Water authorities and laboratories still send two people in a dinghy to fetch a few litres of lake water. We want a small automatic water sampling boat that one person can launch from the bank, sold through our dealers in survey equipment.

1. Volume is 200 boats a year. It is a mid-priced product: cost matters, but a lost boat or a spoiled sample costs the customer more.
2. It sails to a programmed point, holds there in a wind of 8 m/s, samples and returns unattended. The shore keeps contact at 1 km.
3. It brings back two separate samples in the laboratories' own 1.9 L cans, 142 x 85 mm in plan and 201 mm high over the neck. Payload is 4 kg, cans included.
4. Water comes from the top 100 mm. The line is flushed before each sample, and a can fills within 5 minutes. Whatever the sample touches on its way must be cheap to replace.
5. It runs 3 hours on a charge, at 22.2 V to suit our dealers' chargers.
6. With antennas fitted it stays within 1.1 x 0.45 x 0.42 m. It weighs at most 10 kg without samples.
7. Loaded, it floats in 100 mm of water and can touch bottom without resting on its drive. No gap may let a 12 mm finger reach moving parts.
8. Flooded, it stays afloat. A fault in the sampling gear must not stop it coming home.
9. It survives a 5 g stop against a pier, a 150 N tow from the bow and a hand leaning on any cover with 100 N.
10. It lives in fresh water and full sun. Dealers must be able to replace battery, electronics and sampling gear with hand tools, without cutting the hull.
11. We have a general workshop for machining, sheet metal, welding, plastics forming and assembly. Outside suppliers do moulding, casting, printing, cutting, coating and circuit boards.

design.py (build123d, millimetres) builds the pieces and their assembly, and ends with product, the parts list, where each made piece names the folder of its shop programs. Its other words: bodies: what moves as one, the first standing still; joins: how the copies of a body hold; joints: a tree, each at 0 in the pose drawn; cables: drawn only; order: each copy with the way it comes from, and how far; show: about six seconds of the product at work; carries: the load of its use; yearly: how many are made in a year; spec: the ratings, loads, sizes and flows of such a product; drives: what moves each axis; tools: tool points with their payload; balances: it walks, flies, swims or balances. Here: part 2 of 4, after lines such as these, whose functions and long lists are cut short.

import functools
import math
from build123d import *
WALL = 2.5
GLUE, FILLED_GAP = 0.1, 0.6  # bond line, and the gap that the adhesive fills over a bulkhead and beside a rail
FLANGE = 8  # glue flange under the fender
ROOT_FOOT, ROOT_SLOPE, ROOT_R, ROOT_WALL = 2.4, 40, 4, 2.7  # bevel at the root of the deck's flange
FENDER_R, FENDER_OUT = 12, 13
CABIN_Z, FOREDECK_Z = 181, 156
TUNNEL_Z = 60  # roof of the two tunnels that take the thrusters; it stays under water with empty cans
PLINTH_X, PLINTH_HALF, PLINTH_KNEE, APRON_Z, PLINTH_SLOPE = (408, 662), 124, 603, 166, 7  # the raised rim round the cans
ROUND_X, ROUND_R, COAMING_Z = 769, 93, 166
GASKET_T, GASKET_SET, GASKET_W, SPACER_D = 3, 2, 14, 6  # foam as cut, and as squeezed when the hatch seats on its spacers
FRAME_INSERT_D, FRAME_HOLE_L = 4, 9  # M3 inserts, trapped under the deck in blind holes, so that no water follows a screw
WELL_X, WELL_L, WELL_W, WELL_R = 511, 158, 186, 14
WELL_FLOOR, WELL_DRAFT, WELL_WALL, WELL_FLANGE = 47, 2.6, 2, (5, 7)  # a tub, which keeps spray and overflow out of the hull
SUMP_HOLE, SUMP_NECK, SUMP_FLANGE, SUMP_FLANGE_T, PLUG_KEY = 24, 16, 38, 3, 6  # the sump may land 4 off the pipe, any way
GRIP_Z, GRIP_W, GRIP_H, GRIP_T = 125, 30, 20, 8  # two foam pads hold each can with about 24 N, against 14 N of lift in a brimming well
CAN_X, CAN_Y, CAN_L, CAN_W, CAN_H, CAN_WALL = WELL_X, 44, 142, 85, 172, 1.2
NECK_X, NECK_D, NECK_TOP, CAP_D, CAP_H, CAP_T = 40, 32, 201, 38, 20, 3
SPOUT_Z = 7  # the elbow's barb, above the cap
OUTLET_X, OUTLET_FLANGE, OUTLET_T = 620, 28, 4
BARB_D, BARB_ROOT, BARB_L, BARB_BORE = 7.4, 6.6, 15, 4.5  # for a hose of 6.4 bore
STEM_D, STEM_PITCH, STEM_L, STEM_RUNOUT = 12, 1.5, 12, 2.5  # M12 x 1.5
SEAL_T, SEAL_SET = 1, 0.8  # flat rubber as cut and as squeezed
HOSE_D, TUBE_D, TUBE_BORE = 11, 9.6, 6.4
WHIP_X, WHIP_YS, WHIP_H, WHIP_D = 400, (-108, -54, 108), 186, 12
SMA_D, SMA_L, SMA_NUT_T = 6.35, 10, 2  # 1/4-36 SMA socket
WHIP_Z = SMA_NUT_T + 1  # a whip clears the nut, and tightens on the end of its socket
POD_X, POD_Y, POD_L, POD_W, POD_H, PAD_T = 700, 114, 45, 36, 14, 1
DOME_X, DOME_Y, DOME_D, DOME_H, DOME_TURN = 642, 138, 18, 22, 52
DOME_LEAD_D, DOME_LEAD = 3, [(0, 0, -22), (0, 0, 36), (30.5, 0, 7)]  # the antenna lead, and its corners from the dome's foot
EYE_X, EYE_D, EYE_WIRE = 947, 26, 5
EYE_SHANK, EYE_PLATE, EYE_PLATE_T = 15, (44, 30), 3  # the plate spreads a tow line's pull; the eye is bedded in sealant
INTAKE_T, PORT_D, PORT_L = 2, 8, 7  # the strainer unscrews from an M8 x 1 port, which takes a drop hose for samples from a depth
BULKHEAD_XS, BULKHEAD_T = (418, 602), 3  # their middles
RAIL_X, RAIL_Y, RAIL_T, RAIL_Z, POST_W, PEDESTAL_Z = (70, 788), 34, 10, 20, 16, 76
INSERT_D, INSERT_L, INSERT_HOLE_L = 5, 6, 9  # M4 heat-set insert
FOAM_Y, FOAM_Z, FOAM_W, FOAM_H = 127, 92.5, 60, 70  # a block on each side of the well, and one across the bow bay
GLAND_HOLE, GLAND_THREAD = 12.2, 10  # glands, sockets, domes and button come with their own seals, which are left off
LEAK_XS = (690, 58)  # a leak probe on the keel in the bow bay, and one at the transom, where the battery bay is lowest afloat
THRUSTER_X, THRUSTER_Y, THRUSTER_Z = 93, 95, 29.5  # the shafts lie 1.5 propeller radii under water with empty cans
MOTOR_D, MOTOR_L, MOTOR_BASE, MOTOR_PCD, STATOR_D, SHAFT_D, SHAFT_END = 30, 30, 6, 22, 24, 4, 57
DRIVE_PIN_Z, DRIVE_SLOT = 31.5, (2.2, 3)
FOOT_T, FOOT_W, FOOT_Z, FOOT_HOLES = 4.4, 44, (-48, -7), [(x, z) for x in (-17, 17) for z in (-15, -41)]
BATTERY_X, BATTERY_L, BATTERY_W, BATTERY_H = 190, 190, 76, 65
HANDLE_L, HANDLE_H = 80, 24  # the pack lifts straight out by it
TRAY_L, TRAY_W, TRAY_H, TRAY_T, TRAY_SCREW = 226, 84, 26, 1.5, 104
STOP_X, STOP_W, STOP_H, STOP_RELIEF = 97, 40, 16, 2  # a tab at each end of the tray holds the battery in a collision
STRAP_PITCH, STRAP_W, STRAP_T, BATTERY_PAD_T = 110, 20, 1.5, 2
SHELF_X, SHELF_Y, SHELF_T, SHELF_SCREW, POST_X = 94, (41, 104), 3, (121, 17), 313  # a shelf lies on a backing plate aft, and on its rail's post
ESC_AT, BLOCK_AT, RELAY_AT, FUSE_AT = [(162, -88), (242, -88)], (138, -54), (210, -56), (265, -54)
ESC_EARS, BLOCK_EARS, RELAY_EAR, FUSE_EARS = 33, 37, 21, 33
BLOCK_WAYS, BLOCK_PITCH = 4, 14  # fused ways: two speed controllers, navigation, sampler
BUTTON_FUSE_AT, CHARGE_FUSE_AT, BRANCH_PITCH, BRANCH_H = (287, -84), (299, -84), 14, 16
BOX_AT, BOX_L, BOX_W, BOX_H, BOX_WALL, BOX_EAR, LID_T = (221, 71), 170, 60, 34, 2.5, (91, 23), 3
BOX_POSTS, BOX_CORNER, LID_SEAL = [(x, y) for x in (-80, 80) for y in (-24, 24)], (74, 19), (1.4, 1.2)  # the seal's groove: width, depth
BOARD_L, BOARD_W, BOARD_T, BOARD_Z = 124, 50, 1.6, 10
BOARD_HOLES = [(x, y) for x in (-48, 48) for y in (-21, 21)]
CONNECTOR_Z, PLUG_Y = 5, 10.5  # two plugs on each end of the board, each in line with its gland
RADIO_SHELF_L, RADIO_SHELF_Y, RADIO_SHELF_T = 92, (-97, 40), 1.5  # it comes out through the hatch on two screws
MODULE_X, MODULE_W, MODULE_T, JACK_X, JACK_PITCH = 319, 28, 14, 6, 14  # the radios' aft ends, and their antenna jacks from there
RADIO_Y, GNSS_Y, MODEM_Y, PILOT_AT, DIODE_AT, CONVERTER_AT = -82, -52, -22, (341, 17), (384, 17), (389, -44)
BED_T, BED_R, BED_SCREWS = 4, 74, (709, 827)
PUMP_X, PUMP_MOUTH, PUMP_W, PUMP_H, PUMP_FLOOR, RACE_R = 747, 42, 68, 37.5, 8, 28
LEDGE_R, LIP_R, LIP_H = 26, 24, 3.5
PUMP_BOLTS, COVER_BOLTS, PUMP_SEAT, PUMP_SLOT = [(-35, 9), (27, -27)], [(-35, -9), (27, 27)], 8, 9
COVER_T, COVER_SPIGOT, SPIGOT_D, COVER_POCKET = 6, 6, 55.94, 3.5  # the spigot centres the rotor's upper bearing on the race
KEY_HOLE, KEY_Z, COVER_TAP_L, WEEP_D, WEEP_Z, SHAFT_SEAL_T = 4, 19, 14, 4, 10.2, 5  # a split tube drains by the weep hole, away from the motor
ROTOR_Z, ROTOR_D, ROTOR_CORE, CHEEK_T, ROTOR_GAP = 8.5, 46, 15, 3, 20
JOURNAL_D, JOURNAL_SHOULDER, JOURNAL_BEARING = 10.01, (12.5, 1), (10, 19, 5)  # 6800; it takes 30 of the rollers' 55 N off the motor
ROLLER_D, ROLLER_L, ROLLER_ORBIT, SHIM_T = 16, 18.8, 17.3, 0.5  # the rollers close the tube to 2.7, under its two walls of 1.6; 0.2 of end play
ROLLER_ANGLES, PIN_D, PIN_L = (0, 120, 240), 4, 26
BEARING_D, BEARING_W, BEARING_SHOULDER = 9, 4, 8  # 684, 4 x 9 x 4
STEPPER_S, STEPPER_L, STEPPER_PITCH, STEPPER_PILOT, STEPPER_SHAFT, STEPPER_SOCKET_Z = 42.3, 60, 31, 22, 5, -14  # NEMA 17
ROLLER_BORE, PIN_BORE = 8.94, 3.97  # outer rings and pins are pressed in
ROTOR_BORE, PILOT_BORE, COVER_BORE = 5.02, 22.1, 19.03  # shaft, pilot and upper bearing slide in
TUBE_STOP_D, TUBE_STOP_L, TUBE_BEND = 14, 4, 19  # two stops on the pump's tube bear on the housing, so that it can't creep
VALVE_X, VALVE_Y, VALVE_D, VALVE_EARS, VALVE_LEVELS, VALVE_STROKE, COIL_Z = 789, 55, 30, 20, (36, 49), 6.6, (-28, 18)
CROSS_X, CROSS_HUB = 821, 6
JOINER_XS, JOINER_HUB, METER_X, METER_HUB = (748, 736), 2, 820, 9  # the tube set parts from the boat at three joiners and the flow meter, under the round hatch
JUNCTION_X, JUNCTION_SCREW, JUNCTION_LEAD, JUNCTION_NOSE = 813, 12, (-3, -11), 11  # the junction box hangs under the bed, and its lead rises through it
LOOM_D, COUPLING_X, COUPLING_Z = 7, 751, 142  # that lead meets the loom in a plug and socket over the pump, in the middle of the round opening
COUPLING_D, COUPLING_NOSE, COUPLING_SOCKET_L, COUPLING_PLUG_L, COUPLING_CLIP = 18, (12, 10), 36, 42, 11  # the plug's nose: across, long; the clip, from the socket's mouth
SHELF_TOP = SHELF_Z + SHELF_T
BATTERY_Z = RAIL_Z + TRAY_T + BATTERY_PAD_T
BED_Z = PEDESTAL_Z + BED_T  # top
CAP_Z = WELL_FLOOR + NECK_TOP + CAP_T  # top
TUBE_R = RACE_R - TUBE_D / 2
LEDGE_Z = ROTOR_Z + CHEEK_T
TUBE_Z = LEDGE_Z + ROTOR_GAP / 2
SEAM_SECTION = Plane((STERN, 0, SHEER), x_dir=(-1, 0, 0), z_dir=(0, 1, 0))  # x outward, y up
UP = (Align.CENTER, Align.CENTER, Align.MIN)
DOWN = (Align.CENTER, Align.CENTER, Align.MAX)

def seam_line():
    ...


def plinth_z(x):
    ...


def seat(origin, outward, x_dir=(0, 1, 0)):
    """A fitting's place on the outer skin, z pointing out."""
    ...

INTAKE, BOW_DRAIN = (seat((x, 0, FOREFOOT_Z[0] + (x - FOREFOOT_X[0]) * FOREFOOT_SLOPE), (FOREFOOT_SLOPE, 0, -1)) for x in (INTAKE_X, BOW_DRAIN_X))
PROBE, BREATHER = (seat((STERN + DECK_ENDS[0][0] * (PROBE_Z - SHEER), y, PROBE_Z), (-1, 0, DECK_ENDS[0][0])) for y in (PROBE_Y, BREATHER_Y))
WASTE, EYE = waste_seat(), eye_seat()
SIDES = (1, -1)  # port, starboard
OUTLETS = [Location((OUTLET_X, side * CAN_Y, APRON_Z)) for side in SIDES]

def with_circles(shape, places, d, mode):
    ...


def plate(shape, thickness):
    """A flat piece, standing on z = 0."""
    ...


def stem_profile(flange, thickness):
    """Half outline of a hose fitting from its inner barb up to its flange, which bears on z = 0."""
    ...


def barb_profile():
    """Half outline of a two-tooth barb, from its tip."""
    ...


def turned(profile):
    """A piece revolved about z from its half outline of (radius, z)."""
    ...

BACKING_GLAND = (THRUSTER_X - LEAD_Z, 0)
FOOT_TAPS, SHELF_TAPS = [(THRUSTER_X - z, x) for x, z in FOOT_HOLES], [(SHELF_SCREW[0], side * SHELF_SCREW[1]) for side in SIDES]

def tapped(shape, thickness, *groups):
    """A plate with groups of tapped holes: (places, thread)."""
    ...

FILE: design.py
# ================================================================ battery tray, shelves and control box
TRAY_HOLES = [(x, side * RAIL_Y) for x in (-TRAY_SCREW, TRAY_SCREW) for side in SIDES]


def tray_cutouts():
    with BuildSketch(mode=Mode.PRIVATE) as cutouts:
        with Locations(*TRAY_HOLES):
            Circle(2.25)
        with GridLocations(60, 0, 3, 1):
            RectangleRounded(44, 40, 8)
        with GridLocations(2 * (STOP_X - 4 * TRAY_T) + TRAY_L / 4, STOP_W + STOP_RELIEF, 2, 2):
            Rectangle(TRAY_L / 4, STOP_RELIEF)  # frees the two tabs
    return cutouts.sketch


def channel(plane, width, height):
    """The section of a tray whose two sides are bent up."""
    with BuildSketch(plane, mode=Mode.PRIVATE) as bent:
        for inset, mode in ((0, Mode.ADD), (TRAY_T, Mode.SUBTRACT)):
            with Locations((0, height)):
                RectangleRounded(width - 2 * inset, 2 * (height - inset), 2 * TRAY_T - inset, mode=mode)
        with Locations((0, 2 * height)):
            Rectangle(2 * width, 2 * height, mode=Mode.SUBTRACT)
    return bent.sketch


def make_battery_tray():
    with BuildPart() as tray:
        extrude(channel(Plane.YZ, TRAY_W, TRAY_H), amount=TRAY_L / 2, both=True)
        Box(TRAY_L, STOP_W, 2 * TRAY_T, mode=Mode.SUBTRACT)
        extrude(channel(Plane.XZ, 2 * STOP_X, STOP_H), amount=STOP_W / 2, both=True)
        add(plate(tray_cutouts(), TRAY_T), mode=Mode.SUBTRACT)
    return tray.part


def make_battery_pad():
    return plate(RectangleRounded(BATTERY_L - 4, BATTERY_W - 4, 6), BATTERY_PAD_T)


POWER_TAPS = [*[(x + way * ears, y) for (x, y), ears in (*[(place, ESC_EARS) for place in ESC_AT], (BLOCK_AT, BLOCK_EARS), (FUSE_AT, FUSE_EARS)) for way in SIDES], (RELAY_AT[0] - RELAY_EAR, RELAY_AT[1])]
BOX_EARS = [(x, y) for x in (-BOX_EAR[0], BOX_EAR[0]) for y in (-BOX_EAR[1], BOX_EAR[1])]
CONTROL_TAPS = [(BOX_AT[0] + x, BOX_AT[1] + y) for x, y in BOX_EARS]
POWER_WINDOWS = [(*BLOCK_AT, 52, 14), (*FUSE_AT, 44, 14), *[(x, y, 44, 18) for x, y in ESC_AT]]  # x, y, length, width
CONTROL_WINDOWS = [(BOX_AT[0] + way * 40, BOX_AT[1], 70, 40) for way in SIDES]


def shelf_screws(side):
    return [(x, side * THRUSTER_Y + y) for x, y in SHELF_TAPS]


def shelf_outline(side, windows):
    """It widens aft to cover the backing plate, and reaches inboard to the post."""
    (inner, outer), wide, half = SHELF_Y, THRUSTER_Y + FOOT_W / 2 + 1, POST_W / 2
    corners = [(SHELF_X, inner), (POST_X - half, inner), (POST_X - half, RAIL_Y - 7), (POST_X + half, RAIL_Y - 7), (POST_X + half, outer), (150, outer), (130, wide), (SHELF_X, wide)]
    with BuildSketch(mode=Mode.PRIVATE) as shape:
        Polygon(*[(x, side * y) for x, y in corners[::side]], align=None)
        fillet(shape.vertices(), 3)
        with Locations(*shelf_screws(side), (POST_X, side * RAIL_Y)):
            Circle(2.25, mode=Mode.SUBTRACT)
        with Locations((BACKING_GLAND[0], side * THRUSTER_Y)):
            Circle(10, mode=Mode.SUBTRACT)  # clears the motor lead's gland
        for x, y, length, width in windows:
            with Locations((x, y)):
                RectangleRounded(length, width, 5, mode=Mode.SUBTRACT)
    return shape.sketch


def make_power_shelf():
    return tapped(shelf_outline(-1, POWER_WINDOWS), SHELF_T, (POWER_TAPS, 3))


def make_control_shelf():
    return tapped(shelf_outline(1, CONTROL_WINDOWS), SHELF_T, (CONTROL_TAPS, 3))


def make_radio_shelf():
    with BuildPart() as shelf:
        with BuildSketch():
            with Locations((POST_X - POST_W / 2 + RADIO_SHELF_L / 2, sum(RADIO_SHELF_Y) / 2)):
                RectangleRounded(RADIO_SHELF_L, RADIO_SHELF_Y[1] - RADIO_SHELF_Y[0], 4)
            with Locations(*[(POST_X, side * RAIL_Y) for side in SIDES]):
                Circle(2.25, mode=Mode.SUBTRACT)
        extrude(amount=RADIO_SHELF_T)
    return shelf.part


def box_room(grow=0):
    """The inside of the control box in plan, between the corners that take the lid's screws."""
    with BuildSketch(mode=Mode.PRIVATE) as room:
        Rectangle(BOX_L - 2 * (BOX_WALL - grow), 2 * (BOX_CORNER[1] + grow))
        Rectangle(2 * (BOX_CORNER[0] + grow), BOX_W - 2 * (BOX_WALL - grow))
    return room.sketch


def seal_band():
    return box_room((BOX_WALL + LID_SEAL[0]) / 2) - box_room((BOX_WALL - LID_SEAL[0]) / 2)


BOX_GLANDS = [seat((way * BOX_L / 2, side * PLUG_Y, BOARD_Z + CONNECTOR_Z), (way, 0, 0), (0, 0, 1)) for way in SIDES for side in SIDES]  # loom, autopilot, probe, supply


def make_control_box():
    with BuildPart() as box:
        with BuildSketch():
            RectangleRounded(BOX_L, BOX_W, 4.5)
        extrude(amount=BOX_H)
        with BuildSketch():  # mounting flanges
            RectangleRounded(2 * BOX_EAR[0] + 8, BOX_W - 4, 3)
            with Locations(*BOX_EARS):
                Circle(1.7, mode=Mode.SUBTRACT)
        extrude(amount=2)
        with Locations((0, 0, BOX_WALL)):
            add(plate(box_room(), BOX_H), mode=Mode.SUBTRACT)
        with Locations((0, 0, BOX_H - LID_SEAL[1])):
            add(plate(seal_band(), LID_SEAL[1]), mode=Mode.SUBTRACT)
        with Locations(*BOARD_HOLES):
            Cylinder(3.2, BOARD_Z, align=UP)
        with Locations(*[(x, y, BOARD_Z) for x, y in BOARD_HOLES]):
            Hole(1.15, 8.5)
        with Locations(*[(x, y, BOX_H) for x, y in BOX_POSTS]):
            Hole(1.5, 7)
        with Locations(*BOX_GLANDS):
            Hole(GLAND_HOLE / 2, BOX_WALL)
    return box.part


def make_lid_seal():
    return plate(seal_band(), LID_SEAL[1] + 0.3)


def make_box_lid():
    return plate(with_circles(RectangleRounded(BOX_L, BOX_W, 4.5), BOX_POSTS, 3.4, Mode.SUBTRACT), LID_T)


def make_sampler_board():
    with BuildPart() as board:
        with BuildSketch():
            Rectangle(BOARD_L, BOARD_W)
            with Locations(*BOARD_HOLES):
                Circle(1.6, mode=Mode.SUBTRACT)
        extrude(amount=BOARD_T)
    return board.part


# ================================================================ pump
VALVE_TAPS = [(VALVE_X + way * VALVE_EARS, side * VALVE_Y) for side in SIDES for way in SIDES]
PUMP_TAPS = [(PUMP_X - x, -y) for x, y in PUMP_BOLTS]  # the pump stands with its mouth forward
STEPPER_HOLES = [(x * STEPPER_PITCH / 2, y * STEPPER_PITCH / 2) for x in SIDES for y in SIDES]


def bed_outline():
    with BuildSketch(mode=Mode.PRIVATE) as shape:
        with Locations((ROUND_X, 0)):
            Circle(BED_R)
        with Locations((PUMP_X, 0)):
            RectangleRounded(STEPPER_S + 2, STEPPER_S + 2, 4, mode=Mode.SUBTRACT)
        with Locations((PUMP_X + STEPPER_S / 2, 0)):
            RectangleRounded(15, 18, 2, mode=Mode.SUBTRACT)  # lets the motor's socket through
        with Locations((PUMP_X - PUMP_W / 2 - 18, 0)):
            RectangleRounded(40, 36, 6, mode=Mode.SUBTRACT)  # the weep hole drips clear into the bilge
        for side in SIDES:
            SlotCenterPoint((VALVE_X, side * BED_R), (VALVE_X, side * VALVE_Y), VALVE_D + 0.6, mode=Mode.SUBTRACT)
            with Locations((PUMP_X - 6, side * 53)):
                Circle(9, mode=Mode.SUBTRACT)  # finger holes
        with Locations(*[(x, side * RAIL_Y) for x in BED_SCREWS for side in SIDES]):
            Circle(2.25, mode=Mode.SUBTRACT)
        with Locations(*[(JUNCTION_X + way * JUNCTION_SCREW, 0) for way in SIDES]):
            Circle(1.7, mode=Mode.SUBTRACT)
        with Locations((JUNCTION_X + JUNCTION_LEAD[0], JUNCTION_LEAD[1])):
            Circle(JUNCTION_NOSE / 2 + 0.5, mode=Mode.SUBTRACT)
    return shape.sketch


def make_pump_bed():
    return tapped(bed_outline(), BED_T, (VALVE_TAPS, 3), (PUMP_TAPS, 4))


def pump_outline():
    with BuildSketch(mode=Mode.PRIVATE) as shape:
        with Locations(((PUMP_W / 2 - PUMP_MOUTH) / 2, 0)):
            RectangleRounded(PUMP_MOUTH + PUMP_W / 2, PUMP_W, 5)
    return shape.sketch


def make_pump_housing():
    with BuildPart() as housing:
        with BuildSketch():
            add(pump_outline())
        extrude(amount=PUMP_H)
        with Locations((0, 0, PUMP_H)):
            CounterBoreHole(PILOT_BORE / 2, LEDGE_R, PUMP_H - PUMP_FLOOR)  # NEMA 17 pilot and shaft seal, and the room of the rotor's lower cheek
            Hole(RACE_R, PUMP_H - LEDGE_Z)  # the race, down to its ledge
            with Locations(*PUMP_BOLTS):
                CounterBoreHole(2.25, 4, PUMP_H - PUMP_SEAT)
            with Locations(*COVER_BOLTS):
                Hole(2, COVER_TAP_L)
            with Locations(*[(0, side * (RACE_R - PUMP_SLOT / 2)) for side in SIDES]):  # the tube's two slots
                Box(PUMP_MOUTH, PUMP_SLOT, PUMP_H - TUBE_Z + TUBE_D / 2, align=(Align.MAX, Align.CENTER, Align.MAX), mode=Mode.SUBTRACT)
        with Locations(*[(x, y, PUMP_FLOOR) for x, y in STEPPER_HOLES]):
            CounterSinkHole(1.7, 3.4, counter_sink_angle=90)
        with Locations(Plane((-PUMP_MOUTH, 0, KEY_Z), z_dir=(-1, 0, 0))):
            Hole(KEY_HOLE / 2, PUMP_MOUTH)  # a key reaches the rotor's set screw
        with Locations(Plane((PUMP_W / 2, 0, WEEP_Z), z_dir=(1, 0, 0))):
            Hole(WEEP_D / 2, PUMP_W / 4)
    return housing.part


def make_pump_cover():
    with BuildPart() as cover:
        with BuildSketch():
            add(pump_outline())
            with Locations(*COVER_BOLTS):
                Circle(2.25, mode=Mode.SUBTRACT)
        extrude(amount=COVER_T)
        Cylinder(SPIGOT_D / 2, COVER_SPIGOT, align=DOWN)
        with Locations((0, 0, -COVER_SPIGOT)):
            Cylinder(LIP_R, LIP_H, align=UP, mode=Mode.SUBTRACT)  # the rotor's upper cheek runs inside the lip
            Cylinder(COVER_BORE / 2, COVER_SPIGOT + COVER_POCKET, align=UP, mode=Mode.SUBTRACT)  # the bearing floats in it, and leaves end thrust to the motor
        chamfer(cover.edges().filter_by(lambda e: e.center().Z < -1 and e.geom_type == GeomType.CIRCLE and (e.center().Z < 0.1 - COVER_SPIGOT or e.radius < LIP_R - 1)), 0.4)
    return cover.part


ROTOR_H = 2 * CHEEK_T + ROTOR_GAP
JOURNAL_Z = ROTOR_H + JOURNAL_SHOULDER[1]
ROTOR_TOP = JOURNAL_Z + JOURNAL_BEARING[2]
ROLLER_AT = [(ROLLER_ORBIT * math.cos(math.radians(a)), ROLLER_ORBIT * math.sin(math.radians(a))) for a in ROLLER_ANGLES]


def make_pump_rotor():
    rim, core, bore, journal, shoulder = ROTOR_D / 2, ROTOR_CORE / 2, ROTOR_BORE / 2, JOURNAL_D / 2, JOURNAL_SHOULDER[0] / 2
    with BuildPart() as rotor:
        add(turned([(bore + 0.3, 0), (rim - 0.5, 0), (rim, 0.5), (rim, CHEEK_T), (core, CHEEK_T), (core, ROTOR_H - CHEEK_T), (rim, ROTOR_H - CHEEK_T),
                    (rim, ROTOR_H - 0.5), (rim - 0.5, ROTOR_H), (shoulder, ROTOR_H), (shoulder, JOURNAL_Z), (journal, JOURNAL_Z),
                    (journal, ROTOR_TOP - 0.5), (journal - 0.5, ROTOR_TOP), (bore, ROTOR_TOP), (bore, 0.3)]))
        with Locations(*ROLLER_AT):
            Hole(PIN_BORE / 2)
        with Locations(Plane((-core, 0, KEY_Z - ROTOR_Z), z_dir=(-1, 0, 0))):
            Hole(1.5, core)  # M3 set screw, on the shaft's flat
    return rotor.part


def make_pump_roller():
    """The shoulder between its two bearings keeps it from walking."""
    rim, bore = ROLLER_D / 2, ROLLER_BORE / 2
    half = [(BEARING_SHOULDER / 2, BEARING_W), (bore, BEARING_W), (bore, 0.3), (bore + 0.3, 0), (rim - 0.5, 0), (rim, 0.5)]
    return turned([*half, *[(r, ROLLER_L - z) for r, z in half[::-1]]])


# ================================================================ hoses, fender and other soft goods, bought
def bends(points, radius):
    """A line through corners, each rounded: (start, middle, end, way in, way out) of every bend."""
    points, arcs = [Vector(p) for p in points], []
    for a, b, c in zip(points, points[1:], points[2:]):
        way_in, way_out = (b - a).normalized(), (c - b).normalized()
        half = math.radians(way_in.get_angle(way_out)) / 2
        back = radius * math.tan(half)
        arcs.append((b - way_in * back, b + (way_out - way_in).normalized() * radius * (1 / math.cos(half) - 1), b + way_out * back, way_in, way_out))
    return arcs


def route(points, radius):
    with BuildLine(mode=Mode.PRIVATE) as line:
        here = Vector(points[0])
        for start, middle, end, _, _ in bends(points, radius):
            if (start - here).length > 0.001:
                Line(here, start)
            ThreePointArc(start, middle, end)
            here = end
        Line(here, points[-1])
    return line.wire()


def hose(path, outside, bore=TUBE_BORE):
    with BuildPart(mode=Mode.PRIVATE) as tube:
        with BuildSketch(Plane(path @ 0, z_dir=path % 0)):
            Circle(outside / 2)
            if bore:
                Circle(bore / 2, mode=Mode.SUBTRACT)
        sweep(path=path)
    return tube.part


def at(place, x=0, y=0, z=0):
    """A point of a placed piece, in the boat."""
    return (place * Location((x, y, z))).position


LOWER, UPPER = (BED_Z + level for level in VALVE_LEVELS)
HOSE_END, BARB_TIP = -STEM_L - 1, -STEM_L - BARB_L  # along a fitting


SAMPLE_JOINERS = [seat((JOINER_XS[0], side * VALVE_Y, UPPER), (1, 0, 0), (0, side, 0)) for side in SIDES]
WASTE_JOINER, METER = seat((JOINER_XS[1], VALVE_Y, LOWER), (1, 0, 0)), seat((METER_X, TUBE_R, BED_Z + TUBE_Z), (1, 0, 0))
JOINED = JOINER_HUB + 1  # a tube's end, from the joiner's middle


def make_suction_tube():
    return hose(route([at(INTAKE, z=HOSE_END), at(INTAKE, z=-78), at(METER, z=46), at(METER, z=METER_HUB + 1)], TUBE_BEND), TUBE_D)


def make_pump_tube():
    """From the flow meter, round the race, to the cross. Tubes are drawn round where rollers and valves close them"""
    aft, mouth, z, turn = PUMP_X - TUBE_R, PUMP_X + PUMP_MOUTH, BED_Z + TUBE_Z, CROSS_X + 46
    race = route([at(METER, z=-METER_HUB - 1), (aft, TUBE_R, z), (aft, -TUBE_R, z), (mouth + 5, -TUBE_R, z)], TUBE_R)
    delivery = route([(mouth + 5, -TUBE_R, z), (mouth + 12, -TUBE_R, z), (turn, -32, z), (turn, 0, UPPER), (CROSS_X + CROSS_HUB + 1, 0, UPPER)], TUBE_BEND)
    with BuildPart() as tube:
        add(hose(Wire([*race.edges(), *delivery.edges()]), TUBE_D))
        with Locations(*[seat((mouth, side * TUBE_R, z), (1, 0, 0)) for side in SIDES]):
            add(ring(TUBE_D - 1, TUBE_STOP_D, TUBE_STOP_L))
    return tube.part


def sample_tube(side):
    joiner = SAMPLE_JOINERS[SIDES.index(side)]
    return hose(route([(CROSS_X, side * (CROSS_HUB + 1), UPPER), (CROSS_X, side * VALVE_Y, UPPER), at(joiner, z=JOINED)], TUBE_BEND), TUBE_D)


def make_port_sample_tube():
    return sample_tube(1)


def make_starboard_sample_tube():
    return sample_tube(-1)


def make_waste_tube():
    """It lies in the open slot of both valves, so that either one shuts it."""
    aft, fore = PUMP_X - 49, CROSS_X + 4
    return hose(route([(CROSS_X - CROSS_HUB - 1, 0, UPPER), (aft, 0, UPPER), (aft, -VALVE_Y, LOWER), (fore, -VALVE_Y, LOWER), (fore, VALVE_Y, LOWER), at(WASTE_JOINER, z=JOINED)], TUBE_BEND), TUBE_D)


def sample_tail(side):
    """It is clamped to its deck outlet before the deck is bonded on, and reaches forward to the hatch."""
    outlet, joiner = OUTLETS[SIDES.index(side)], SAMPLE_JOINERS[SIDES.index(side)]
    return hose(route([at(outlet, z=HOSE_END), at(outlet, z=BARB_TIP - 34), at(joiner, z=-72), at(joiner, z=-JOINED)], TUBE_BEND), TUBE_D)


def make_port_tail():
    return sample_tail(1)


def make_starboard_tail():
    return sample_tail(-1)


def make_waste_tail():
    return hose(route([at(WASTE, z=HOSE_END), at(WASTE, z=BARB_TIP - 20), at(WASTE_JOINER, z=-52), at(WASTE_JOINER, z=-JOINED)], TUBE_BEND), TUBE_D)


def make_can_hose():
    """Drawn about the foot of its deck outlet."""
    x, z = CAN_X + NECK_X - OUTLET_X, CAP_Z + SPOUT_Z - APRON_Z
    with BuildLine() as way:
        Line((0, 0, SEAL_SET + OUTLET_T), (0, 0, 20))
        Bezier((0, 0, 20), (0, 0, 54), (x + 41, 0, z), (x + 21, 0, z))
        Line((x + 21, 0, z), (x + 6, 0, z))
    return hose(way.wire(), HOSE_D)


def make_fender():
    with BuildPart() as fender:
        with BuildSketch(SEAM_SECTION):
            with Locations((FENDER_OUT - FENDER_R, 0)):
                Circle(FENDER_R)
            Polygon((0, -WALL - GLUE), (FLANGE + GLUE, -WALL - GLUE), (FLANGE + GLUE, WALL + GLUE), (ROOT_FOOT + GLUE, WALL + GLUE), (0.3, 4.5), (-0.6, 6.4), (-1.5, 13), (-13, 13), (-13, -13), (-0.8, -13), align=None, mode=Mode.SUBTRACT)
        sweep(path=seam_line())
    return fender.part


def make_battery_strap():
    top = TRAY_T + BATTERY_PAD_T + BATTERY_H
    half = [(TRAY_W / 2, 0), (TRAY_W / 2, TRAY_H + 1), (BATTERY_W / 2, top)]
    with BuildSketch() as inside:
        Polygon(*half, *[(-y, z) for y, z in half[::-1]], align=None)
        fillet(inside.vertices(), 3)
    with BuildPart() as strap:
        with BuildSketch(Plane.YZ):
            add(inside.sketch)
            offset(amount=STRAP_T)
            add(inside.sketch, mode=Mode.SUBTRACT)
        extrude(amount=STRAP_W / 2, both=True)
    return strap.part


def ring(bore, outside, height, z=0):
    return turned([(bore / 2, z), (outside / 2, z), (outside / 2, z + height), (bore / 2, z + height)])


def clip(hose_d):
    with BuildPart(mode=Mode.PRIVATE) as band:
        add(ring(hose_d - 0.3, hose_d + 0.9, 4, -2))
        with Locations((hose_d / 2 + 1, 0, 0)):
            Box(2, 3, 4)  # its ear, pinched shut
    return band.part


def make_tube_clip():
    return clip(TUBE_D)


def make_snap_clip():
    return clip(TUBE_D)


def make_hose_clip():
    return clip(HOSE_D)


def barb(base):
    """A barb that stands on z = base."""
    return turned([(0, base), *[(x, base + BARB_L - z) for x, z in barb_profile()[::-1]], (0, base + BARB_L)])


def make_hose_joiner():
    with BuildPart() as joiner:
        Cylinder(5, 2 * JOINER_HUB)
        for turn in (0, 180):
            add(barb(JOINER_HUB), rotation=(turn, 0, 0))
        Hole(BARB_BORE / 2)
    return joiner.part


def make_flow_meter():
    with BuildPart() as meter:
        Cylinder(9, 2 * METER_HUB)
        with Locations((0, -10, 0)):
            Box(10, 8, 12)  # the Hall pick-up
        for turn in (0, 180):
            add(barb(METER_HUB), rotation=(turn, 0, 0))
        Hole(BARB_BORE / 2)
    return meter.part


def make_hose_cross():
    with BuildPart() as cross:
        Box(2 * CROSS_HUB, 2 * CROSS_HUB, 9)
        for way in ((1, 0, 0), (-1, 0, 0), (0, 1, 0), (0, -1, 0)):
            with Locations(Plane((0, 0, 0), z_dir=way)):
                add(barb(CROSS_HUB))
        for turn in ((90, 0, 0), (0, 90, 0)):
            Cylinder(BARB_BORE / 2, 60, rotation=turn, mode=Mode.SUBTRACT)
    return cross.part


# ================================================================ cans and deck fittings, bought
def can_body(inset):
    with BuildPart(mode=Mode.PRIVATE) as can:
        with BuildSketch(Plane.XY.offset(inset)):
            RectangleRounded(CAN_L - 2 * inset, CAN_W - 2 * inset, 18 - inset)
        extrude(amount=CAN_H - 2 * inset)
        fillet(can.faces().sort_by(Axis.Z)[-1].edges(), 14 - inset)
        fillet(can.faces().sort_by(Axis.Z)[0].edges(), 8 - inset)
        with Locations((NECK_X, 0, CAN_H - 20)):
            Cylinder(26 - inset, 30 - inset, align=UP)  # the shoulder under the neck
        fillet(can.faces().sort_by(Axis.Z)[-1].edges(), 5 - inset)
        with Locations((NECK_X, 0, CAN_H)):
            Cylinder(NECK_D / 2 - 2.5 * inset, NECK_TOP - CAN_H + inset, align=UP)
    return can.part


def make_sample_can():
    with BuildPart() as handle:
        with BuildSketch(Plane.XZ) as side:
            Polygon((-70, CAN_H - 22), (24, CAN_H - 22), (24, CAN_H + 9), (10, CAN_H + 9), (-6, CAN_H + 23), (-58, CAN_H + 23), (-70, CAN_H + 9), align=None)
            fillet([v for v in side.vertices() if v.Y > CAN_H + 8 and v.X < 20], 12)
        with BuildSketch(Plane.XZ) as grip:
            Polygon((-54, CAN_H - 3), (-2, CAN_H - 3), (-12, CAN_H + 11), (-54, CAN_H + 11), align=None)
            fillet(grip.vertices().group_by(Axis.Y)[-1], 7)
        extrude(side.sketch - grip.sketch, amount=9, both=True)
        fillet([e for e in handle.edges() if abs(e.center().Y) > 8.9 and e.center().Z > CAN_H - 8 and e.center().X < 23 and abs(e.center().Z - CAN_H + 3) > 0.1], 2.5)
    with BuildPart() as can:
        add([can_body(0), handle.part])
        with BuildSketch(Plane.XY.offset(CAN_H - 31)):  # the groove that frames the label
            RectangleRounded(CAN_L + 2, CAN_W + 2, 19)
            RectangleRounded(CAN_L - 1.2, CAN_W - 1.2, 17.4, mode=Mode.SUBTRACT)
        extrude(amount=3, mode=Mode.SUBTRACT)
        add(can_body(CAN_WALL), mode=Mode.SUBTRACT)
    return can.part


def make_can_cap():
    with BuildPart() as cap:
        Cylinder(CAP_D / 2, CAP_H, align=DOWN)
        fillet(cap.faces().sort_by(Axis.Z)[-1].edges(), 2.5)
        with Locations((0, 0, -CAP_T)):
            Cylinder(NECK_D / 2, CAP_H, align=DOWN, mode=Mode.SUBTRACT)
            with PolarLocations(CAP_D / 2 + 0.3, 24):
                Cylinder(0.9, CAP_H, align=DOWN, mode=Mode.SUBTRACT)  # grip flutes
        Hole(4)
        with Locations((-11, 0)):
            Hole(0.75)  # vent
    return cap.part


def make_cap_elbow():
    with BuildPart() as elbow:
        Box(12, 12, 13, align=UP)
        fillet(elbow.edges(), 1.5)
        Cylinder(4, 8, align=DOWN)
        with Locations(Plane((0, 0, SPOUT_Z), z_dir=(1, 0, 0))):
            add(barb(6))
            Cylinder(BARB_BORE / 2, 30, align=UP, mode=Mode.SUBTRACT)
        with Locations((0, 0, SPOUT_Z + 3)):
            Cylinder(BARB_BORE / 2 + 0.2, 30, align=DOWN, mode=Mode.SUBTRACT)
    return elbow.part


def make_whip():
    r = WHIP_D / 2
    with BuildPart() as whip:
        add(turned([(SMA_D / 2, 0), (r - 1.2, 0), (r - 0.5, 1), (r - 0.5, 25), (r - 1.5, 25), (r - 1.5, 27), (r, 27), (r, 60), (r - 0.8, 122), (3.4, 148), (2.9, WHIP_H), (0, WHIP_H), (0, SMA_L - WHIP_Z), (SMA_D / 2, SMA_L - WHIP_Z)]))
        fillet(whip.faces().sort_by(Axis.Z)[-1].edges(), 2.4)
        with Locations(*[Plane((0, side * r, 33), z_dir=(0, side, 0)) for side in SIDES]):
            Hole(1.5, 0.8)  # the knuckle's rivet
    return whip.part


def hexagon(across, height, bore=0, z=0):
    with BuildPart(mode=Mode.PRIVATE) as nut:
        with BuildSketch(Plane.XY.offset(z)):
            RegularPolygon(across / 2, 6, major_radius=False)
            if bore:
                Circle(bore / 2, mode=Mode.SUBTRACT)
        extrude(amount=height)
    return nut.part


def make_antenna_socket():
    with BuildPart() as socket:
        add(turned([(0, -WALL - 12), (2, -WALL - 12), (2, -WALL - 1), (SMA_D / 2, -WALL - 1), (SMA_D / 2, SMA_L), (0, SMA_L)]))
        add(hexagon(9.5, 2, z=-WALL - 2))
    return socket.part


def make_antenna_nut():
    return hexagon(8, SMA_NUT_T, SMA_D)


def make_power_switch():
    with BuildPart() as switch:
        add(turned([(0, -30), (8.5, -30), (8.5, -16), (9.5, -16), (9.5, 0), (11, 0), (11, 1.2), (10.2, 2), (7.35, 2), (7.35, -3.1), (0, -3.1)]))
        with Locations((0, 0, -30)), GridLocations(4.75, 0, 3, 1):
            Box(0.5, 2.8, 7, align=DOWN)
    return switch.part


def make_power_button():
    return turned([(0, -0.5), (7.25, -0.5), (7.25, 2.05), (7, 2.3), (0, 2.3)])


def make_power_switch_nut():
    return hexagon(22, 3, 19, -WALL - 3)


def panel_socket(contacts, key_angle):
    """The contacts are sleeves sunk in the insert; their number and the key suit one plug only."""
    with BuildPart(mode=Mode.PRIVATE) as socket:
        add(turned([(0, -16), (5, -16), (5, -10), (8, -10), (8, 0), (10, 0), (10, 3), (8, 3), (8, 10), (6.8, 10), (6.8, 1), (5.5, 1), (5.5, 10), (0, 10)]))
        with Locations((0, 0, 10)), PolarLocations(3.2, contacts, 180 / contacts):
            Hole(1, 8)
        with Locations((0, 0, 1)), PolarLocations(6.2, 1, key_angle):
            Box(1.8, 1.6, 9, align=UP)
    return socket.part


def make_deck_socket():
    return panel_socket(4, 0)


def make_charge_socket():
    return panel_socket(2, 180)


def make_deck_socket_nut():
    return hexagon(19, 3, 16, -WALL - 3)


def make_charge_cap():
    with BuildPart() as cap:
        with Locations((0, 0, 5)):
            Cylinder(9.5, 11, align=UP)
        fillet(cap.faces().sort_by(Axis.Z)[-1].edges(), 2)
        with Locations((-14.5, 0, 9.5)):
            Torus(7, 0.9, rotation=(90, 0, 0))  # its tether
        Cylinder(7.9, 12, align=UP, mode=Mode.SUBTRACT)
        Cylinder(10.2, 3.2, align=UP, mode=Mode.SUBTRACT)
    return cap.part


def make_probe_cap():
    with BuildPart() as cap:
        Cylinder(12.5, 22, align=UP)
        fillet(cap.faces().sort_by(Axis.Z)[-1].edges(), 10)
        Cylinder(7.9, 14, align=UP, mode=Mode.SUBTRACT)
        Cylinder(10.1, 3, align=UP, mode=Mode.SUBTRACT)
    return cap.part


def make_satellite_antenna():
    with BuildPart() as pod:
        with BuildSketch():
            RectangleRounded(POD_L, POD_W, 5)
        extrude(amount=POD_H, taper=2)
        fillet(pod.faces().sort_by(Axis.Z)[-1].edges(), 3)
        with Locations(Plane((2 - POD_L / 2, 0, DOME_LEAD[-1][2] - PAD_T), z_dir=(-1, 0, 0))):
            Cone(4, 2.4, 10, align=UP)  # strain relief
    return pod.part


def make_cable_dome():
    with BuildPart() as dome:
        Cylinder(DOME_D / 2, DOME_H, align=UP)
        fillet(dome.faces().sort_by(Axis.Z)[-1].edges(), 7.5)
        Cylinder(STEM_D / 2, 9, align=DOWN)
        add(hose(route(DOME_LEAD, 3 * DOME_LEAD_D + 0.5), DOME_LEAD_D + 0.2, 0), mode=Mode.SUBTRACT)
    return dome.part


def make_dome_nut():
    return hexagon(16, 5, STEM_D)


def make_bow_eye():
    with BuildPart() as eye:
        add(turned([(0, -EYE_SHANK), (3, -EYE_SHANK), (3, 0), (7.5, 0), (7.5, 2.5), (4, 6), (0, 7)]))
        with Locations((0, 0, 5 + EYE_D / 2)):
            Torus((EYE_D - EYE_WIRE) / 2, EYE_WIRE / 2, rotation=(90, 0, 0))
    return eye.part


def make_hatch_spacer():
    return ring(3.2, SPACER_D, GASKET_SET)

def make_intake_fitting():
    return turned([(BARB_BORE / 2, BARB_TIP), *stem_profile(30, INTAKE_T), (PORT_D / 2, INTAKE_T), (PORT_D / 2, INTAKE_T - PORT_L), (BARB_BORE / 2, INTAKE_T - PORT_L)])


def make_intake_strainer():
    with BuildPart() as strainer:
        add(turned([(BARB_BORE / 2, 1 - PORT_L), (PORT_D / 2, 1 - PORT_L), (PORT_D / 2, 0), (13, 0), (13, 3), (12, 4), (0, 4), (0, 3.2), (11.5, 3.2), (11.5, 1), (BARB_BORE / 2, 1)]))
        for radius, count in ((5, 8), (9.5, 16)):
            with Locations((0, 0, 4)), PolarLocations(radius, count):
                Hole(0.9, 2)
    return strainer.part


def make_breather():
    """Air passes its membrane, and water doesn't; the membrane is left off"""
    with BuildPart() as vent:
        add(turned([(3, -STEM_L), (STEM_D / 2, -STEM_L), (STEM_D / 2, 0), (10.5, 0), (10.5, 1.5), (8.5, 1.5), (8.5, 5), (7, 6), (0, 6), (0, 4.5), (3, 4.5)]))
        with Locations((0, 0, 3.2)), PolarLocations(0, 3, angular_range=180):
            Box(20, 2, 1.2, mode=Mode.SUBTRACT)
    return vent.part


def make_drain_plug():
    with BuildPart() as plug:
        add(turned([(0, -STEM_L), (STEM_D / 2, -STEM_L), (STEM_D / 2, 0), (10.5, 0), (10.5, 2), (9.5, 3), (0, 3)]))
        add(hexagon(PLUG_KEY, 6, z=-3), mode=Mode.SUBTRACT)
    return plug.part


def make_stem_nut():
    return hexagon(18, 6, STEM_D)


def make_cable_gland():
    with BuildPart() as gland:
        add(turned([(0, -GLAND_THREAD), (6, -GLAND_THREAD), (6, 0), (6.2, 0), (6.2, 6), (7.2, 6), (7.2, 16), (6.4, 19.2), (4.7, 21), (0, 21)]))
        add([hexagon(15, 5), hexagon(15, 7, z=6)])
        Hole(3.6)
    return gland.part


def make_gland_nut():
    return hexagon(15, 3, 12)


# ================================================================ motors and valves, bought
def make_motor_base():
    with BuildPart() as base:
        add(turned([(0, -2), (4.5, -2), (4.5, 0), (MOTOR_D / 2 - 0.5, 0), (MOTOR_D / 2 - 0.5, MOTOR_BASE), (6, MOTOR_BASE), (6, 26), (4.5, 26), (4.5, 22), (3.8, 22),
                    (3.8, 8), (4.5, 8), (4.5, 4), (3.8, 4), (3.8, 1), (0, 1)]))
        with PolarLocations(MOTOR_PCD / 2, 4, 45):
            Cylinder(1.5, MOTOR_BASE, align=UP, mode=Mode.SUBTRACT)
    return base.part


def make_motor_stator():
    with BuildPart() as stator:
        add(turned([(6, 7), (10.5, 7), (10.5, 8.5), (STATOR_D / 2, 8.5), (STATOR_D / 2, 24.5), (10.5, 24.5), (10.5, 26), (6, 26)]))
        with PolarLocations(11.5, 12):
            Box(8, 1.2, 60, mode=Mode.SUBTRACT)  # between the twelve coils
    return stator.part


def make_motor_bearing():
    return ring(SHAFT_D + 0.04, BEARING_D, BEARING_W)


def make_motor_rotor():
    r, shaft = MOTOR_D / 2, SHAFT_D / 2
    with BuildPart() as rotor:
        add(turned([(0, 2.5), (2.8, 2.5), (2.8, 3.95), (shaft, 3.95), (shaft, 26.05), (2.8, 26.05), (2.8, 27), (r - 1.2, 27), (r - 1.2, MOTOR_BASE + 0.5), (r, MOTOR_BASE + 0.5),
                    (r, MOTOR_L - 2), (r - 2, MOTOR_L), (shaft, MOTOR_L), (shaft, SHAFT_END - 0.4), (shaft - 0.4, SHAFT_END), (0, SHAFT_END)]))
        with Locations((0, 0, 16.5)), PolarLocations(STATOR_D / 2 + 1.3, 14):
            Box(2, 4, 16)  # magnets
        with Locations((0, 0, MOTOR_L)), PolarLocations(10, 6):
            Hole(2, 3)  # water drains through
        with Locations((0, 0, DRIVE_PIN_Z)):
            Cylinder(0.99, 10, rotation=(0, 90, 0), mode=Mode.SUBTRACT)  # the drive pin is pressed in
    return rotor.part


def stepper_length(top, height, corner=4.5):
    with BuildPart(mode=Mode.PRIVATE) as length:
        with Locations((0, 0, top)):
            Box(STEPPER_S, STEPPER_S, height, align=DOWN)
        chamfer(length.edges().filter_by(Axis.Z), corner)
    return length.part


def make_pump_motor_cap():
    with BuildPart() as cap:
        add(stepper_length(0, 8))
        Cylinder(STEPPER_PILOT / 2, 2, align=UP)
        Hole(STEPPER_SHAFT / 2 + 0.05, 20)
        with Locations(*STEPPER_HOLES):
            Hole(1.5, 4.5)
    return cap.part


def make_pump_motor_stator():
    with BuildPart() as stator:
        add([stepper_length(-8, STEPPER_L - 17, 6), stepper_length(9 - STEPPER_L, 9)])
        with Locations((0, 0, -8)):
            CounterBoreHole(STEPPER_SHAFT / 2 + 0.05, 11.2, STEPPER_L - 17, STEPPER_L - 10)
        with Locations((-STEPPER_S / 2, 0, STEPPER_SOCKET_Z)):
            Box(12, 16, 7)  # socket for the leads, high above the bilge
    return stator.part


def make_pump_motor_shaft():
    r = STEPPER_SHAFT / 2
    with BuildPart() as shaft:
        add(turned([(0, 3 - STEPPER_L), (r, 3 - STEPPER_L), (r, 9.1 - STEPPER_L), (11, 9.1 - STEPPER_L), (11, -8.1), (r, -8.1), (r, 23.6), (r - 0.4, 24), (0, 24)]))
        with Locations((-r, 0, 9)):
            Box(1, 6, 20, align=UP, mode=Mode.SUBTRACT)
    return shaft.part


VALVE_FLOOR, VALVE_ROOF = VALVE_LEVELS[0] - TUBE_D / 2, VALVE_LEVELS[1] + TUBE_D / 2


def make_valve_body():
    with BuildPart() as valve:
        with BuildSketch():
            Circle(VALVE_D / 2 + 1)
            SlotOverall(2 * VALVE_EARS + 9, 9)
            with Locations((VALVE_EARS, 0), (-VALVE_EARS, 0)):
                Circle(1.7, mode=Mode.SUBTRACT)
        extrude(amount=3)
        with Locations((0, 0, COIL_Z[0])):
            Cylinder(VALVE_D / 2, COIL_Z[1] - COIL_Z[0], align=UP)
        Cylinder(13, VALVE_ROOF + 6, align=UP)
        chamfer(valve.faces().sort_by(Axis.Z)[-1].edges(), 1.5)
        with Locations((0, 15 - TUBE_D / 2, VALVE_FLOOR)):  # both tubes are laid in from the side
            Box(30, 30, VALVE_ROOF - VALVE_FLOOR, align=UP, mode=Mode.SUBTRACT)
        with Locations((0, -7.5, COIL_Z[1])):
            Box(6.2, 5.6, VALVE_ROOF - COIL_Z[1], align=UP, mode=Mode.SUBTRACT)
        with Locations((0, 0, COIL_Z[1] + 9)):
            Cylinder(10.55, 40 + VALVE_STROKE, align=DOWN, mode=Mode.SUBTRACT)
    return valve.part


def make_valve_plunger():
    top = VALVE_LEVELS[1] - TUBE_D / 2 + VALVE_STROKE
    with BuildPart() as plunger:
        with BuildSketch(Plane.XZ.offset(6)):  # the blade between the two tubes
            with Locations((0, top - 5)):
                SlotOverall(10, 4, rotation=90)
        extrude(amount=-14)
        with Locations((0, -7.6, COIL_Z[1])):
            Box(6, 5, top - COIL_Z[1], align=UP)
        with Locations((0, 0, COIL_Z[1] + 9)):
            Cylinder(10.5, 40, align=DOWN)  # armature
    return plunger.part


def make_bearing_inner():
    return ring(PIN_D + 0.01, 5.6, BEARING_W)  # it slides on the h8 pin, so no press force passes through the balls


def make_bearing_outer():
    r = BEARING_D / 2
    return turned([(2.85, 0), (r - 0.2, 0), (r, 0.2), (r, BEARING_W - 0.2), (r - 0.2, BEARING_W), (2.85, BEARING_W)])  # with balls and seals


def make_bearing_spacer():
    return ring(PIN_D + 0.1, 5.6, ROLLER_L - 2 * BEARING_W)


def make_journal_inner():
    return ring(JOURNAL_BEARING[0], 12.9, JOURNAL_BEARING[2])


def make_journal_outer():
    r, width = JOURNAL_BEARING[1] / 2, JOURNAL_BEARING[2]
    return turned([(6.5, 0), (r - 0.3, 0), (r, 0.3), (r, width - 0.3), (r - 0.3, width), (6.5, width)])  # with balls and seals


def make_shaft_seal():
    lip, rim = STEPPER_SHAFT / 2 - 0.15, STEPPER_PILOT / 2 + 0.15
    return turned([(lip + 1.5, 0), (rim - 0.5, 0), (rim, 0.5), (rim, SHAFT_SEAL_T), (rim - 1.5, SHAFT_SEAL_T), (rim - 1.5, 1.5), (lip + 2.5, 1.5), (lip + 2, 4.5), (lip + 0.6, 4.5), (lip, 3.5)])


def make_shim():
    return ring(PIN_D + 0.05, 5.6, SHIM_T)


# ================================================================ electrics, bought
POWER_PLUG, CHARGE_PLUG = (75, -15), (75, 22)  # on the battery's top


def case(length, width, height, radius=3):
    with BuildPart(mode=Mode.PRIVATE) as box:
        with BuildSketch():
            RectangleRounded(length, width, radius)
        extrude(amount=height)
        chamfer(box.faces().sort_by(Axis.Z)[-1].edges(), 1)
    return box.part


def ears(places, width=10):
    """A foot 2 thick that reaches from the middle out to its screws."""
    with BuildPart(mode=Mode.PRIVATE) as foot:
        with BuildSketch():
            for x, y in places:
                SlotCenterPoint((x / 2, y / 2), (x, y), width)
            with Locations(*places):
                Circle(1.7, mode=Mode.SUBTRACT)
        extrude(amount=2)
    return foot.part


def keyed(length, width, height):
    """The body of a plug, with two corners cut off so that it goes in one way only."""
    with BuildPart(mode=Mode.PRIVATE) as plug:
        Box(width, length, height, align=UP)
        chamfer(plug.edges().filter_by(Axis.Z).group_by(Axis.Y)[0], width / 3)
    return plug.part


def make_battery():
    with BuildPart() as pack:
        Box(BATTERY_L, BATTERY_W, BATTERY_H, align=UP)
        fillet(pack.edges(), 3)
        with BuildSketch(Plane.XZ):  # its webbing handle
            with Locations((0, BATTERY_H)):
                RectangleRounded(HANDLE_L, 2 * HANDLE_H, 18)
                RectangleRounded(HANDLE_L - 3, 2 * HANDLE_H - 3, 16.5, mode=Mode.SUBTRACT)
        extrude(amount=STRAP_W / 2, both=True)
        for (x, y), size in ((POWER_PLUG, (21, 10)), (CHARGE_PLUG, (10, 5))):
            with Locations((x, y, BATTERY_H - 8)):
                add(keyed(*[s - 0.04 for s in size], 8), mode=Mode.SUBTRACT)
    return pack.part


def make_battery_plug():
    return keyed(21, 10, 24)


def make_charge_plug():
    return keyed(10, 5, 18)


def make_speed_controller():
    with BuildPart() as controller:
        add([case(56, 30, 16), ears([(ESC_EARS, 0), (-ESC_EARS, 0)])])
        with Locations((0, 0, 16)), GridLocations(0, 4, 1, 6):
            Box(48, 2, 6, mode=Mode.SUBTRACT)  # cooling fins
    return controller.part


def make_bus_block():
    with BuildPart() as block:
        add([case(26, 64, 14), ears([(0, BLOCK_EARS), (0, -BLOCK_EARS)])])
        with Locations((0, 0, 14)), GridLocations(12, BLOCK_PITCH, 2, BLOCK_WAYS):
            Cylinder(3.5, 3, align=UP)  # terminal screws
        with Locations((0, -BLOCK_PITCH / 2, 14)), GridLocations(0, BLOCK_PITCH, 1, BLOCK_WAYS):
            Box(11, 3.8, 6, align=UP)  # a mini blade fuse for each way
    return block.part


def make_main_relay():
    with BuildPart() as relay:
        add([case(28, 28, 26), ears([(RELAY_EAR, 0)])])
        with Locations((0, 0, 26)), PolarLocations(9, 4):
            Box(0.8, 6.3, 8, align=UP)
    return relay.part


def make_main_fuse():
    with BuildPart() as holder:
        add([case(54, 24, 14), ears([(FUSE_EARS, 0), (-FUSE_EARS, 0)])])
        with Locations((0, 0, 14)):
            Box(16, 12, 6, align=UP)  # the fuse link, between two studs
            Box(40, 11, 1, align=UP)
            with GridLocations(30, 0, 2, 1):
                add(hexagon(8, 6))
    return holder.part


def make_branch_fuse():
    with BuildPart() as holder:
        add(case(22, 10, BRANCH_H))
        with Locations((0, 0, BRANCH_H)):
            Box(3.8, 8, 4, align=UP)  # the fuse's grip, between the two terminals
    return holder.part


def make_autopilot():
    with BuildPart() as pilot:
        add(case(44, 44, 15))
        with Locations((8, 0, 15)), GridLocations(0, 12, 1, 3):
            Box(5, 9, 1, align=UP)  # sockets
    return pilot.part


def radio_case(length, jacks):
    """A cased module, drawn from its aft end, with its antenna jacks upright there."""
    with BuildPart(mode=Mode.PRIVATE) as module:
        with Locations((length / 2, 0)):
            add(case(length, MODULE_W, MODULE_T))
        with Locations((JACK_X, 0, MODULE_T)), GridLocations(0, JACK_PITCH, 1, jacks):
            Cylinder(3, 4, align=UP)
    return module.part


def make_radio():
    return radio_case(74, 2)


def make_modem():
    return radio_case(60, 1)


def make_satellite_receiver():
    return radio_case(56, 2)


def make_charge_diode():
    return case(14, 36, 12)


def make_navigation_converter():
    return case(15, 42, 9)


def make_leak_sensor():
    with BuildPart() as sensor:
        add(case(24, 16, 8))
        with Locations((12, 0, 2)), GridLocations(0, 8, 1, 2):
            Box(10, 1.5, 1.5, align=UP)  # two electrodes, 2 above the floor
    return sensor.part


def make_junction_box():
    with BuildPart() as junction:
        add(case(36, 34, 32, 4), rotation=(180, 0, 0))
        with Locations((JUNCTION_SCREW, 0), (-JUNCTION_SCREW, 0)):
            Hole(1.5, 6)
        with Locations(JUNCTION_LEAD):
            Cone(JUNCTION_NOSE / 2, LOOM_D / 2 + 1, BED_T + 8, align=UP)  # the lead's strain relief
    return junction.part


def back_shell(length):
    """Half outline of a plug's or socket's body, gland nut and boot, from its mating face."""
    r, boot = COUPLING_D / 2, LOOM_D / 2 + 1
    return [(r, 0), (r, length - 18), (r - 1, length - 17), (r - 1, length - 9), (boot + 1.5, length - 7), (boot, length), (0, length)]


def coupling_nose(play):
    """The plug's nose, with the flat that keys it; it stands on z = 0."""
    (d, length) = COUPLING_NOSE
    with BuildPart(mode=Mode.PRIVATE) as nose:
        Cylinder((d + play) / 2, length, align=UP)
        with Locations(((d + play) / 2, 0)):
            Box(2, d, length, align=UP, mode=Mode.SUBTRACT)
    return nose.part


def make_sampler_socket():
    with BuildPart() as socket:
        add(turned([(0, 0), *back_shell(COUPLING_SOCKET_L)]))
        add(coupling_nose(-0.04), mode=Mode.SUBTRACT)
    return socket.part


def make_loom_plug():
    with BuildPart() as plug:
        add(turned([(0, 0), *[(r, -z) for r, z in back_shell(COUPLING_PLUG_L)]]))
        with Locations((0, 0, -1)):
            Cylinder(COUPLING_D / 2 + 1, 14, align=DOWN)  # the sleeve that frees its latch
            with PolarLocations(COUPLING_D / 2 + 1.3, 12, 15):
                Cylinder(1, 14, align=DOWN, mode=Mode.SUBTRACT)
        add(coupling_nose(0))
        chamfer(plug.faces().sort_by(Axis.Z)[-1].edges(), 0.5)
    return plug.part


def make_socket_clip():
    """Drawn about the socket's axis, with its foot toward -y."""
    r, foot = COUPLING_D / 2, COUPLING_Z - BED_Z - PUMP_H - COVER_T
    with BuildPart() as holder:
        with BuildSketch():
            Circle(r + 1.5)
            Rectangle(4, foot, align=(Align.CENTER, Align.MAX))
            Circle(r - 0.02, mode=Mode.SUBTRACT)
            Rectangle(COUPLING_D - 1.2, COUPLING_D, align=(Align.CENTER, Align.MIN), mode=Mode.SUBTRACT)
        extrude(amount=5, both=True)
        with Locations((0, -foot)):
            Box(12, 2, 24, align=(Align.CENTER, Align.MIN, Align.CENTER))
    return holder.part


# ================================================================ screws, nuts and pins, A4 stainless
# Machine screws in metal, except those of the hatches, have a dry nylon locking patch, which is harmless to the plastics round them
def screw(d, length, head, key):
    """head: its half outline from the shank outward and up; key: across flats and depth of the socket."""
    with BuildPart(mode=Mode.PRIVATE) as piece:
        add(turned([(0, -length), (0.38 * d, -length), (d / 2, 0.12 * d - length), *head, (0, head[-1][1])]))
        add(hexagon(key[0], key[1], z=head[-1][1] - key[1]), mode=Mode.SUBTRACT)
    return piece.part


def cap_screw(d, length):
    r, key = {3: (2.75, 2.5), 4: (3.5, 3)}[d]
    return screw(d, length, [(d / 2, 0), (r, 0), (r, 0.9 * d), (r - 0.1 * d, d)], (key, 0.55 * d))


def button_screw(d, length):
    r = 0.95 * d
    return screw(d, length, [(d / 2, 0), (r, 0), (r, 0.08 * d), (0.86 * d, 0.22 * d), (0.66 * d, 0.42 * d), (0.4 * d, 0.55 * d)], ({3: 2, 4: 2.5}[d], 0.33 * d))


def sunk_screw(length):
    return screw(3, length, [(1.5, -1.86), (3.36, 0)], (2, 1.1))


def tapping_screw(length):
    with BuildPart(mode=Mode.PRIVATE) as piece:
        add(turned([(0, -length), (0.3, -length), (1.45, 2.3 - length), (1.45, 0), (2.75, 0), (2.75, 1.4), (1.8, 2.4), (0, 2.4)]))
        with Locations((0, 0, 2.4)), PolarLocations(0, 2, angular_range=180):
            Box(3, 0.7, 2.6, mode=Mode.SUBTRACT)
    return piece.part


def lock_nut(d, across, height, total):
    with BuildPart(mode=Mode.PRIVATE) as nut:
        add([hexagon(across, height, d), turned([(d / 2, height), (0.47 * across, height), (0.4 * across, total), (d / 2, total)])])
    return nut.part


def dowel(d, length):
    return turned([(0, 0), (0.4 * d, 0), (d / 2, 0.1 * d), (d / 2, length - 0.1 * d), (0.4 * d, length), (0, length)])


def make_hatch_screw():
    return sunk_screw(20)


def make_pump_motor_screw():
    return sunk_screw(12)


def make_foot_screw():
    return cap_screw(4, 14)


def make_motor_screw():
    return cap_screw(3, 8)


def make_pump_screw():
    return cap_screw(4, 12)


def make_plate_screw():
    return button_screw(4, 8)


def make_bed_screw():
    return button_screw(4, 10)


def make_post_screw():
    return button_screw(4, 12)


def make_cover_screw():
    return button_screw(4, 16)


def make_device_screw():
    return button_screw(3, 6)


def make_valve_screw():
    return button_screw(3, 8)


def make_tapping_screw():
    return tapping_screw(9.5)


def make_set_screw():
    return screw(3, 5, [(1.5, 0)], (1.5, 2))


def make_propeller_nut():
    return lock_nut(4, 7, 3.2, 5)


def make_eye_nut():
    return lock_nut(6, 10, 5.2, 7)


def make_propeller_washer():
    return ring(4.3, 9, 0.8)


def make_drive_pin():
    return dowel(2, 12)


def make_roller_pin():
    return dowel(PIN_D, PIN_L)


def make_frame_insert():
    return ring(3, FRAME_INSERT_D, INSERT_L, -INSERT_L)


def make_insert():
    return ring(4, INSERT_D, INSERT_L, -INSERT_L)


# ================================================================ places
def up(z):
    return Location((0, 0, z))


FLIP = Location((0, 0, 0), (180, 0, 0))
HERE = Location((0, 0, 0))
BULKHEADS = [Plane.YZ.offset(x - BULKHEAD_T / 2).location for x in BULKHEAD_XS]
RAILS = [Plane.XZ.offset(-side * RAIL_Y - RAIL_T / 2).location for side in SIDES]
TUNNELS = [Location((0, side * THRUSTER_Y, TUNNEL_Z)) for side in SIDES]
ESCS = [Location((*place, SHELF_TOP)) for place in ESC_AT]
BLOCK, RELAY, FUSE, BUTTON_FUSE, CHARGE_FUSE, BOX = (Location((*place, SHELF_TOP), (0, 0, turn)) for place, turn in (
    (BLOCK_AT, 90), (RELAY_AT, 180), (FUSE_AT, 0), (BUTTON_FUSE_AT, 90), (CHARGE_FUSE_AT, 90), (BOX_AT, 0)))
BOARD = BOX * up(BOARD_Z)
RADIO, GNSS, MODEM, PILOT, DIODE, CONVERTER = (Location((*place, SHELF_TOP + RADIO_SHELF_T)) for place in (*[(MODULE_X, y) for y in (RADIO_Y, GNSS_Y, MODEM_Y)], PILOT_AT, DIODE_AT, CONVERTER_AT))
FOAM_BLOCKS = [*[Location((sum(BULKHEAD_XS) / 2, side * FOAM_Y, FOAM_Z)) for side in SIDES],
               Location((BULKHEAD_XS[1] + (BULKHEAD_T + FOAM_W) / 2 + GLUE, 0, RAIL_Z + GLUE + FOAM_H / 2), (0, 0, 90))]
TRAY, BATTERY = Location((BATTERY_X, 0, RAIL_Z)), Location((BATTERY_X, 0, BATTERY_Z))
PLUG, CHARGER = (BATTERY * Location((*place, BATTERY_H - 8)) for place in (POWER_PLUG, CHARGE_PLUG))
PUMP, JUNCTION = Location((PUMP_X, 0, BED_Z), (0, 0, 180)), Location((JUNCTION_X, 0, PEDESTAL_Z))
COUPLING = seat((COUPLING_X, JUNCTION_LEAD[1], COUPLING_Z), (1, 0, 0))
BOW_LEAK, STERN_LEAK = (Location((x, 0, WALL), (0, 0, turn)) for x, turn in zip(LEAK_XS, (0, 180)))
ROLLERS = [PUMP * Location((x, y, ROTOR_Z + (ROTOR_H - ROLLER_L) / 2)) for x, y in ROLLER_AT]
VALVES = [Location((VALVE_X, side * VALVE_Y, BED_Z), (0, 0, 90 + 90 * side)) for side in SIDES]  # their slots open toward the middle of the hatch
CROSS, JOINERS = Location((CROSS_X, 0, UPPER)), [*SAMPLE_JOINERS, WASTE_JOINER]
CANS = [Location((CAN_X, side * CAN_Y, WELL_FLOOR)) for side in SIDES]
CAPS = [Location((CAN_X + NECK_X, side * CAN_Y, CAP_Z)) for side in SIDES]
PODS = [Location((POD_X, side * POD_Y, FOREDECK_Z)) for side in SIDES]
GRIP_X = WELL_L / 2 - (plinth_z(WELL_X) - WALL - GRIP_Z) * math.tan(math.radians(WELL_DRAFT))
GRIPS = [seat((WELL_X + way * GRIP_X, side * CAN_Y, GRIP_Z), (-way, 0, math.tan(math.radians(WELL_DRAFT)))) for side in SIDES for way in SIDES]
STEMS = [INTAKE, *OUTLETS, WASTE, BREATHER]  # M12 fittings through the skin
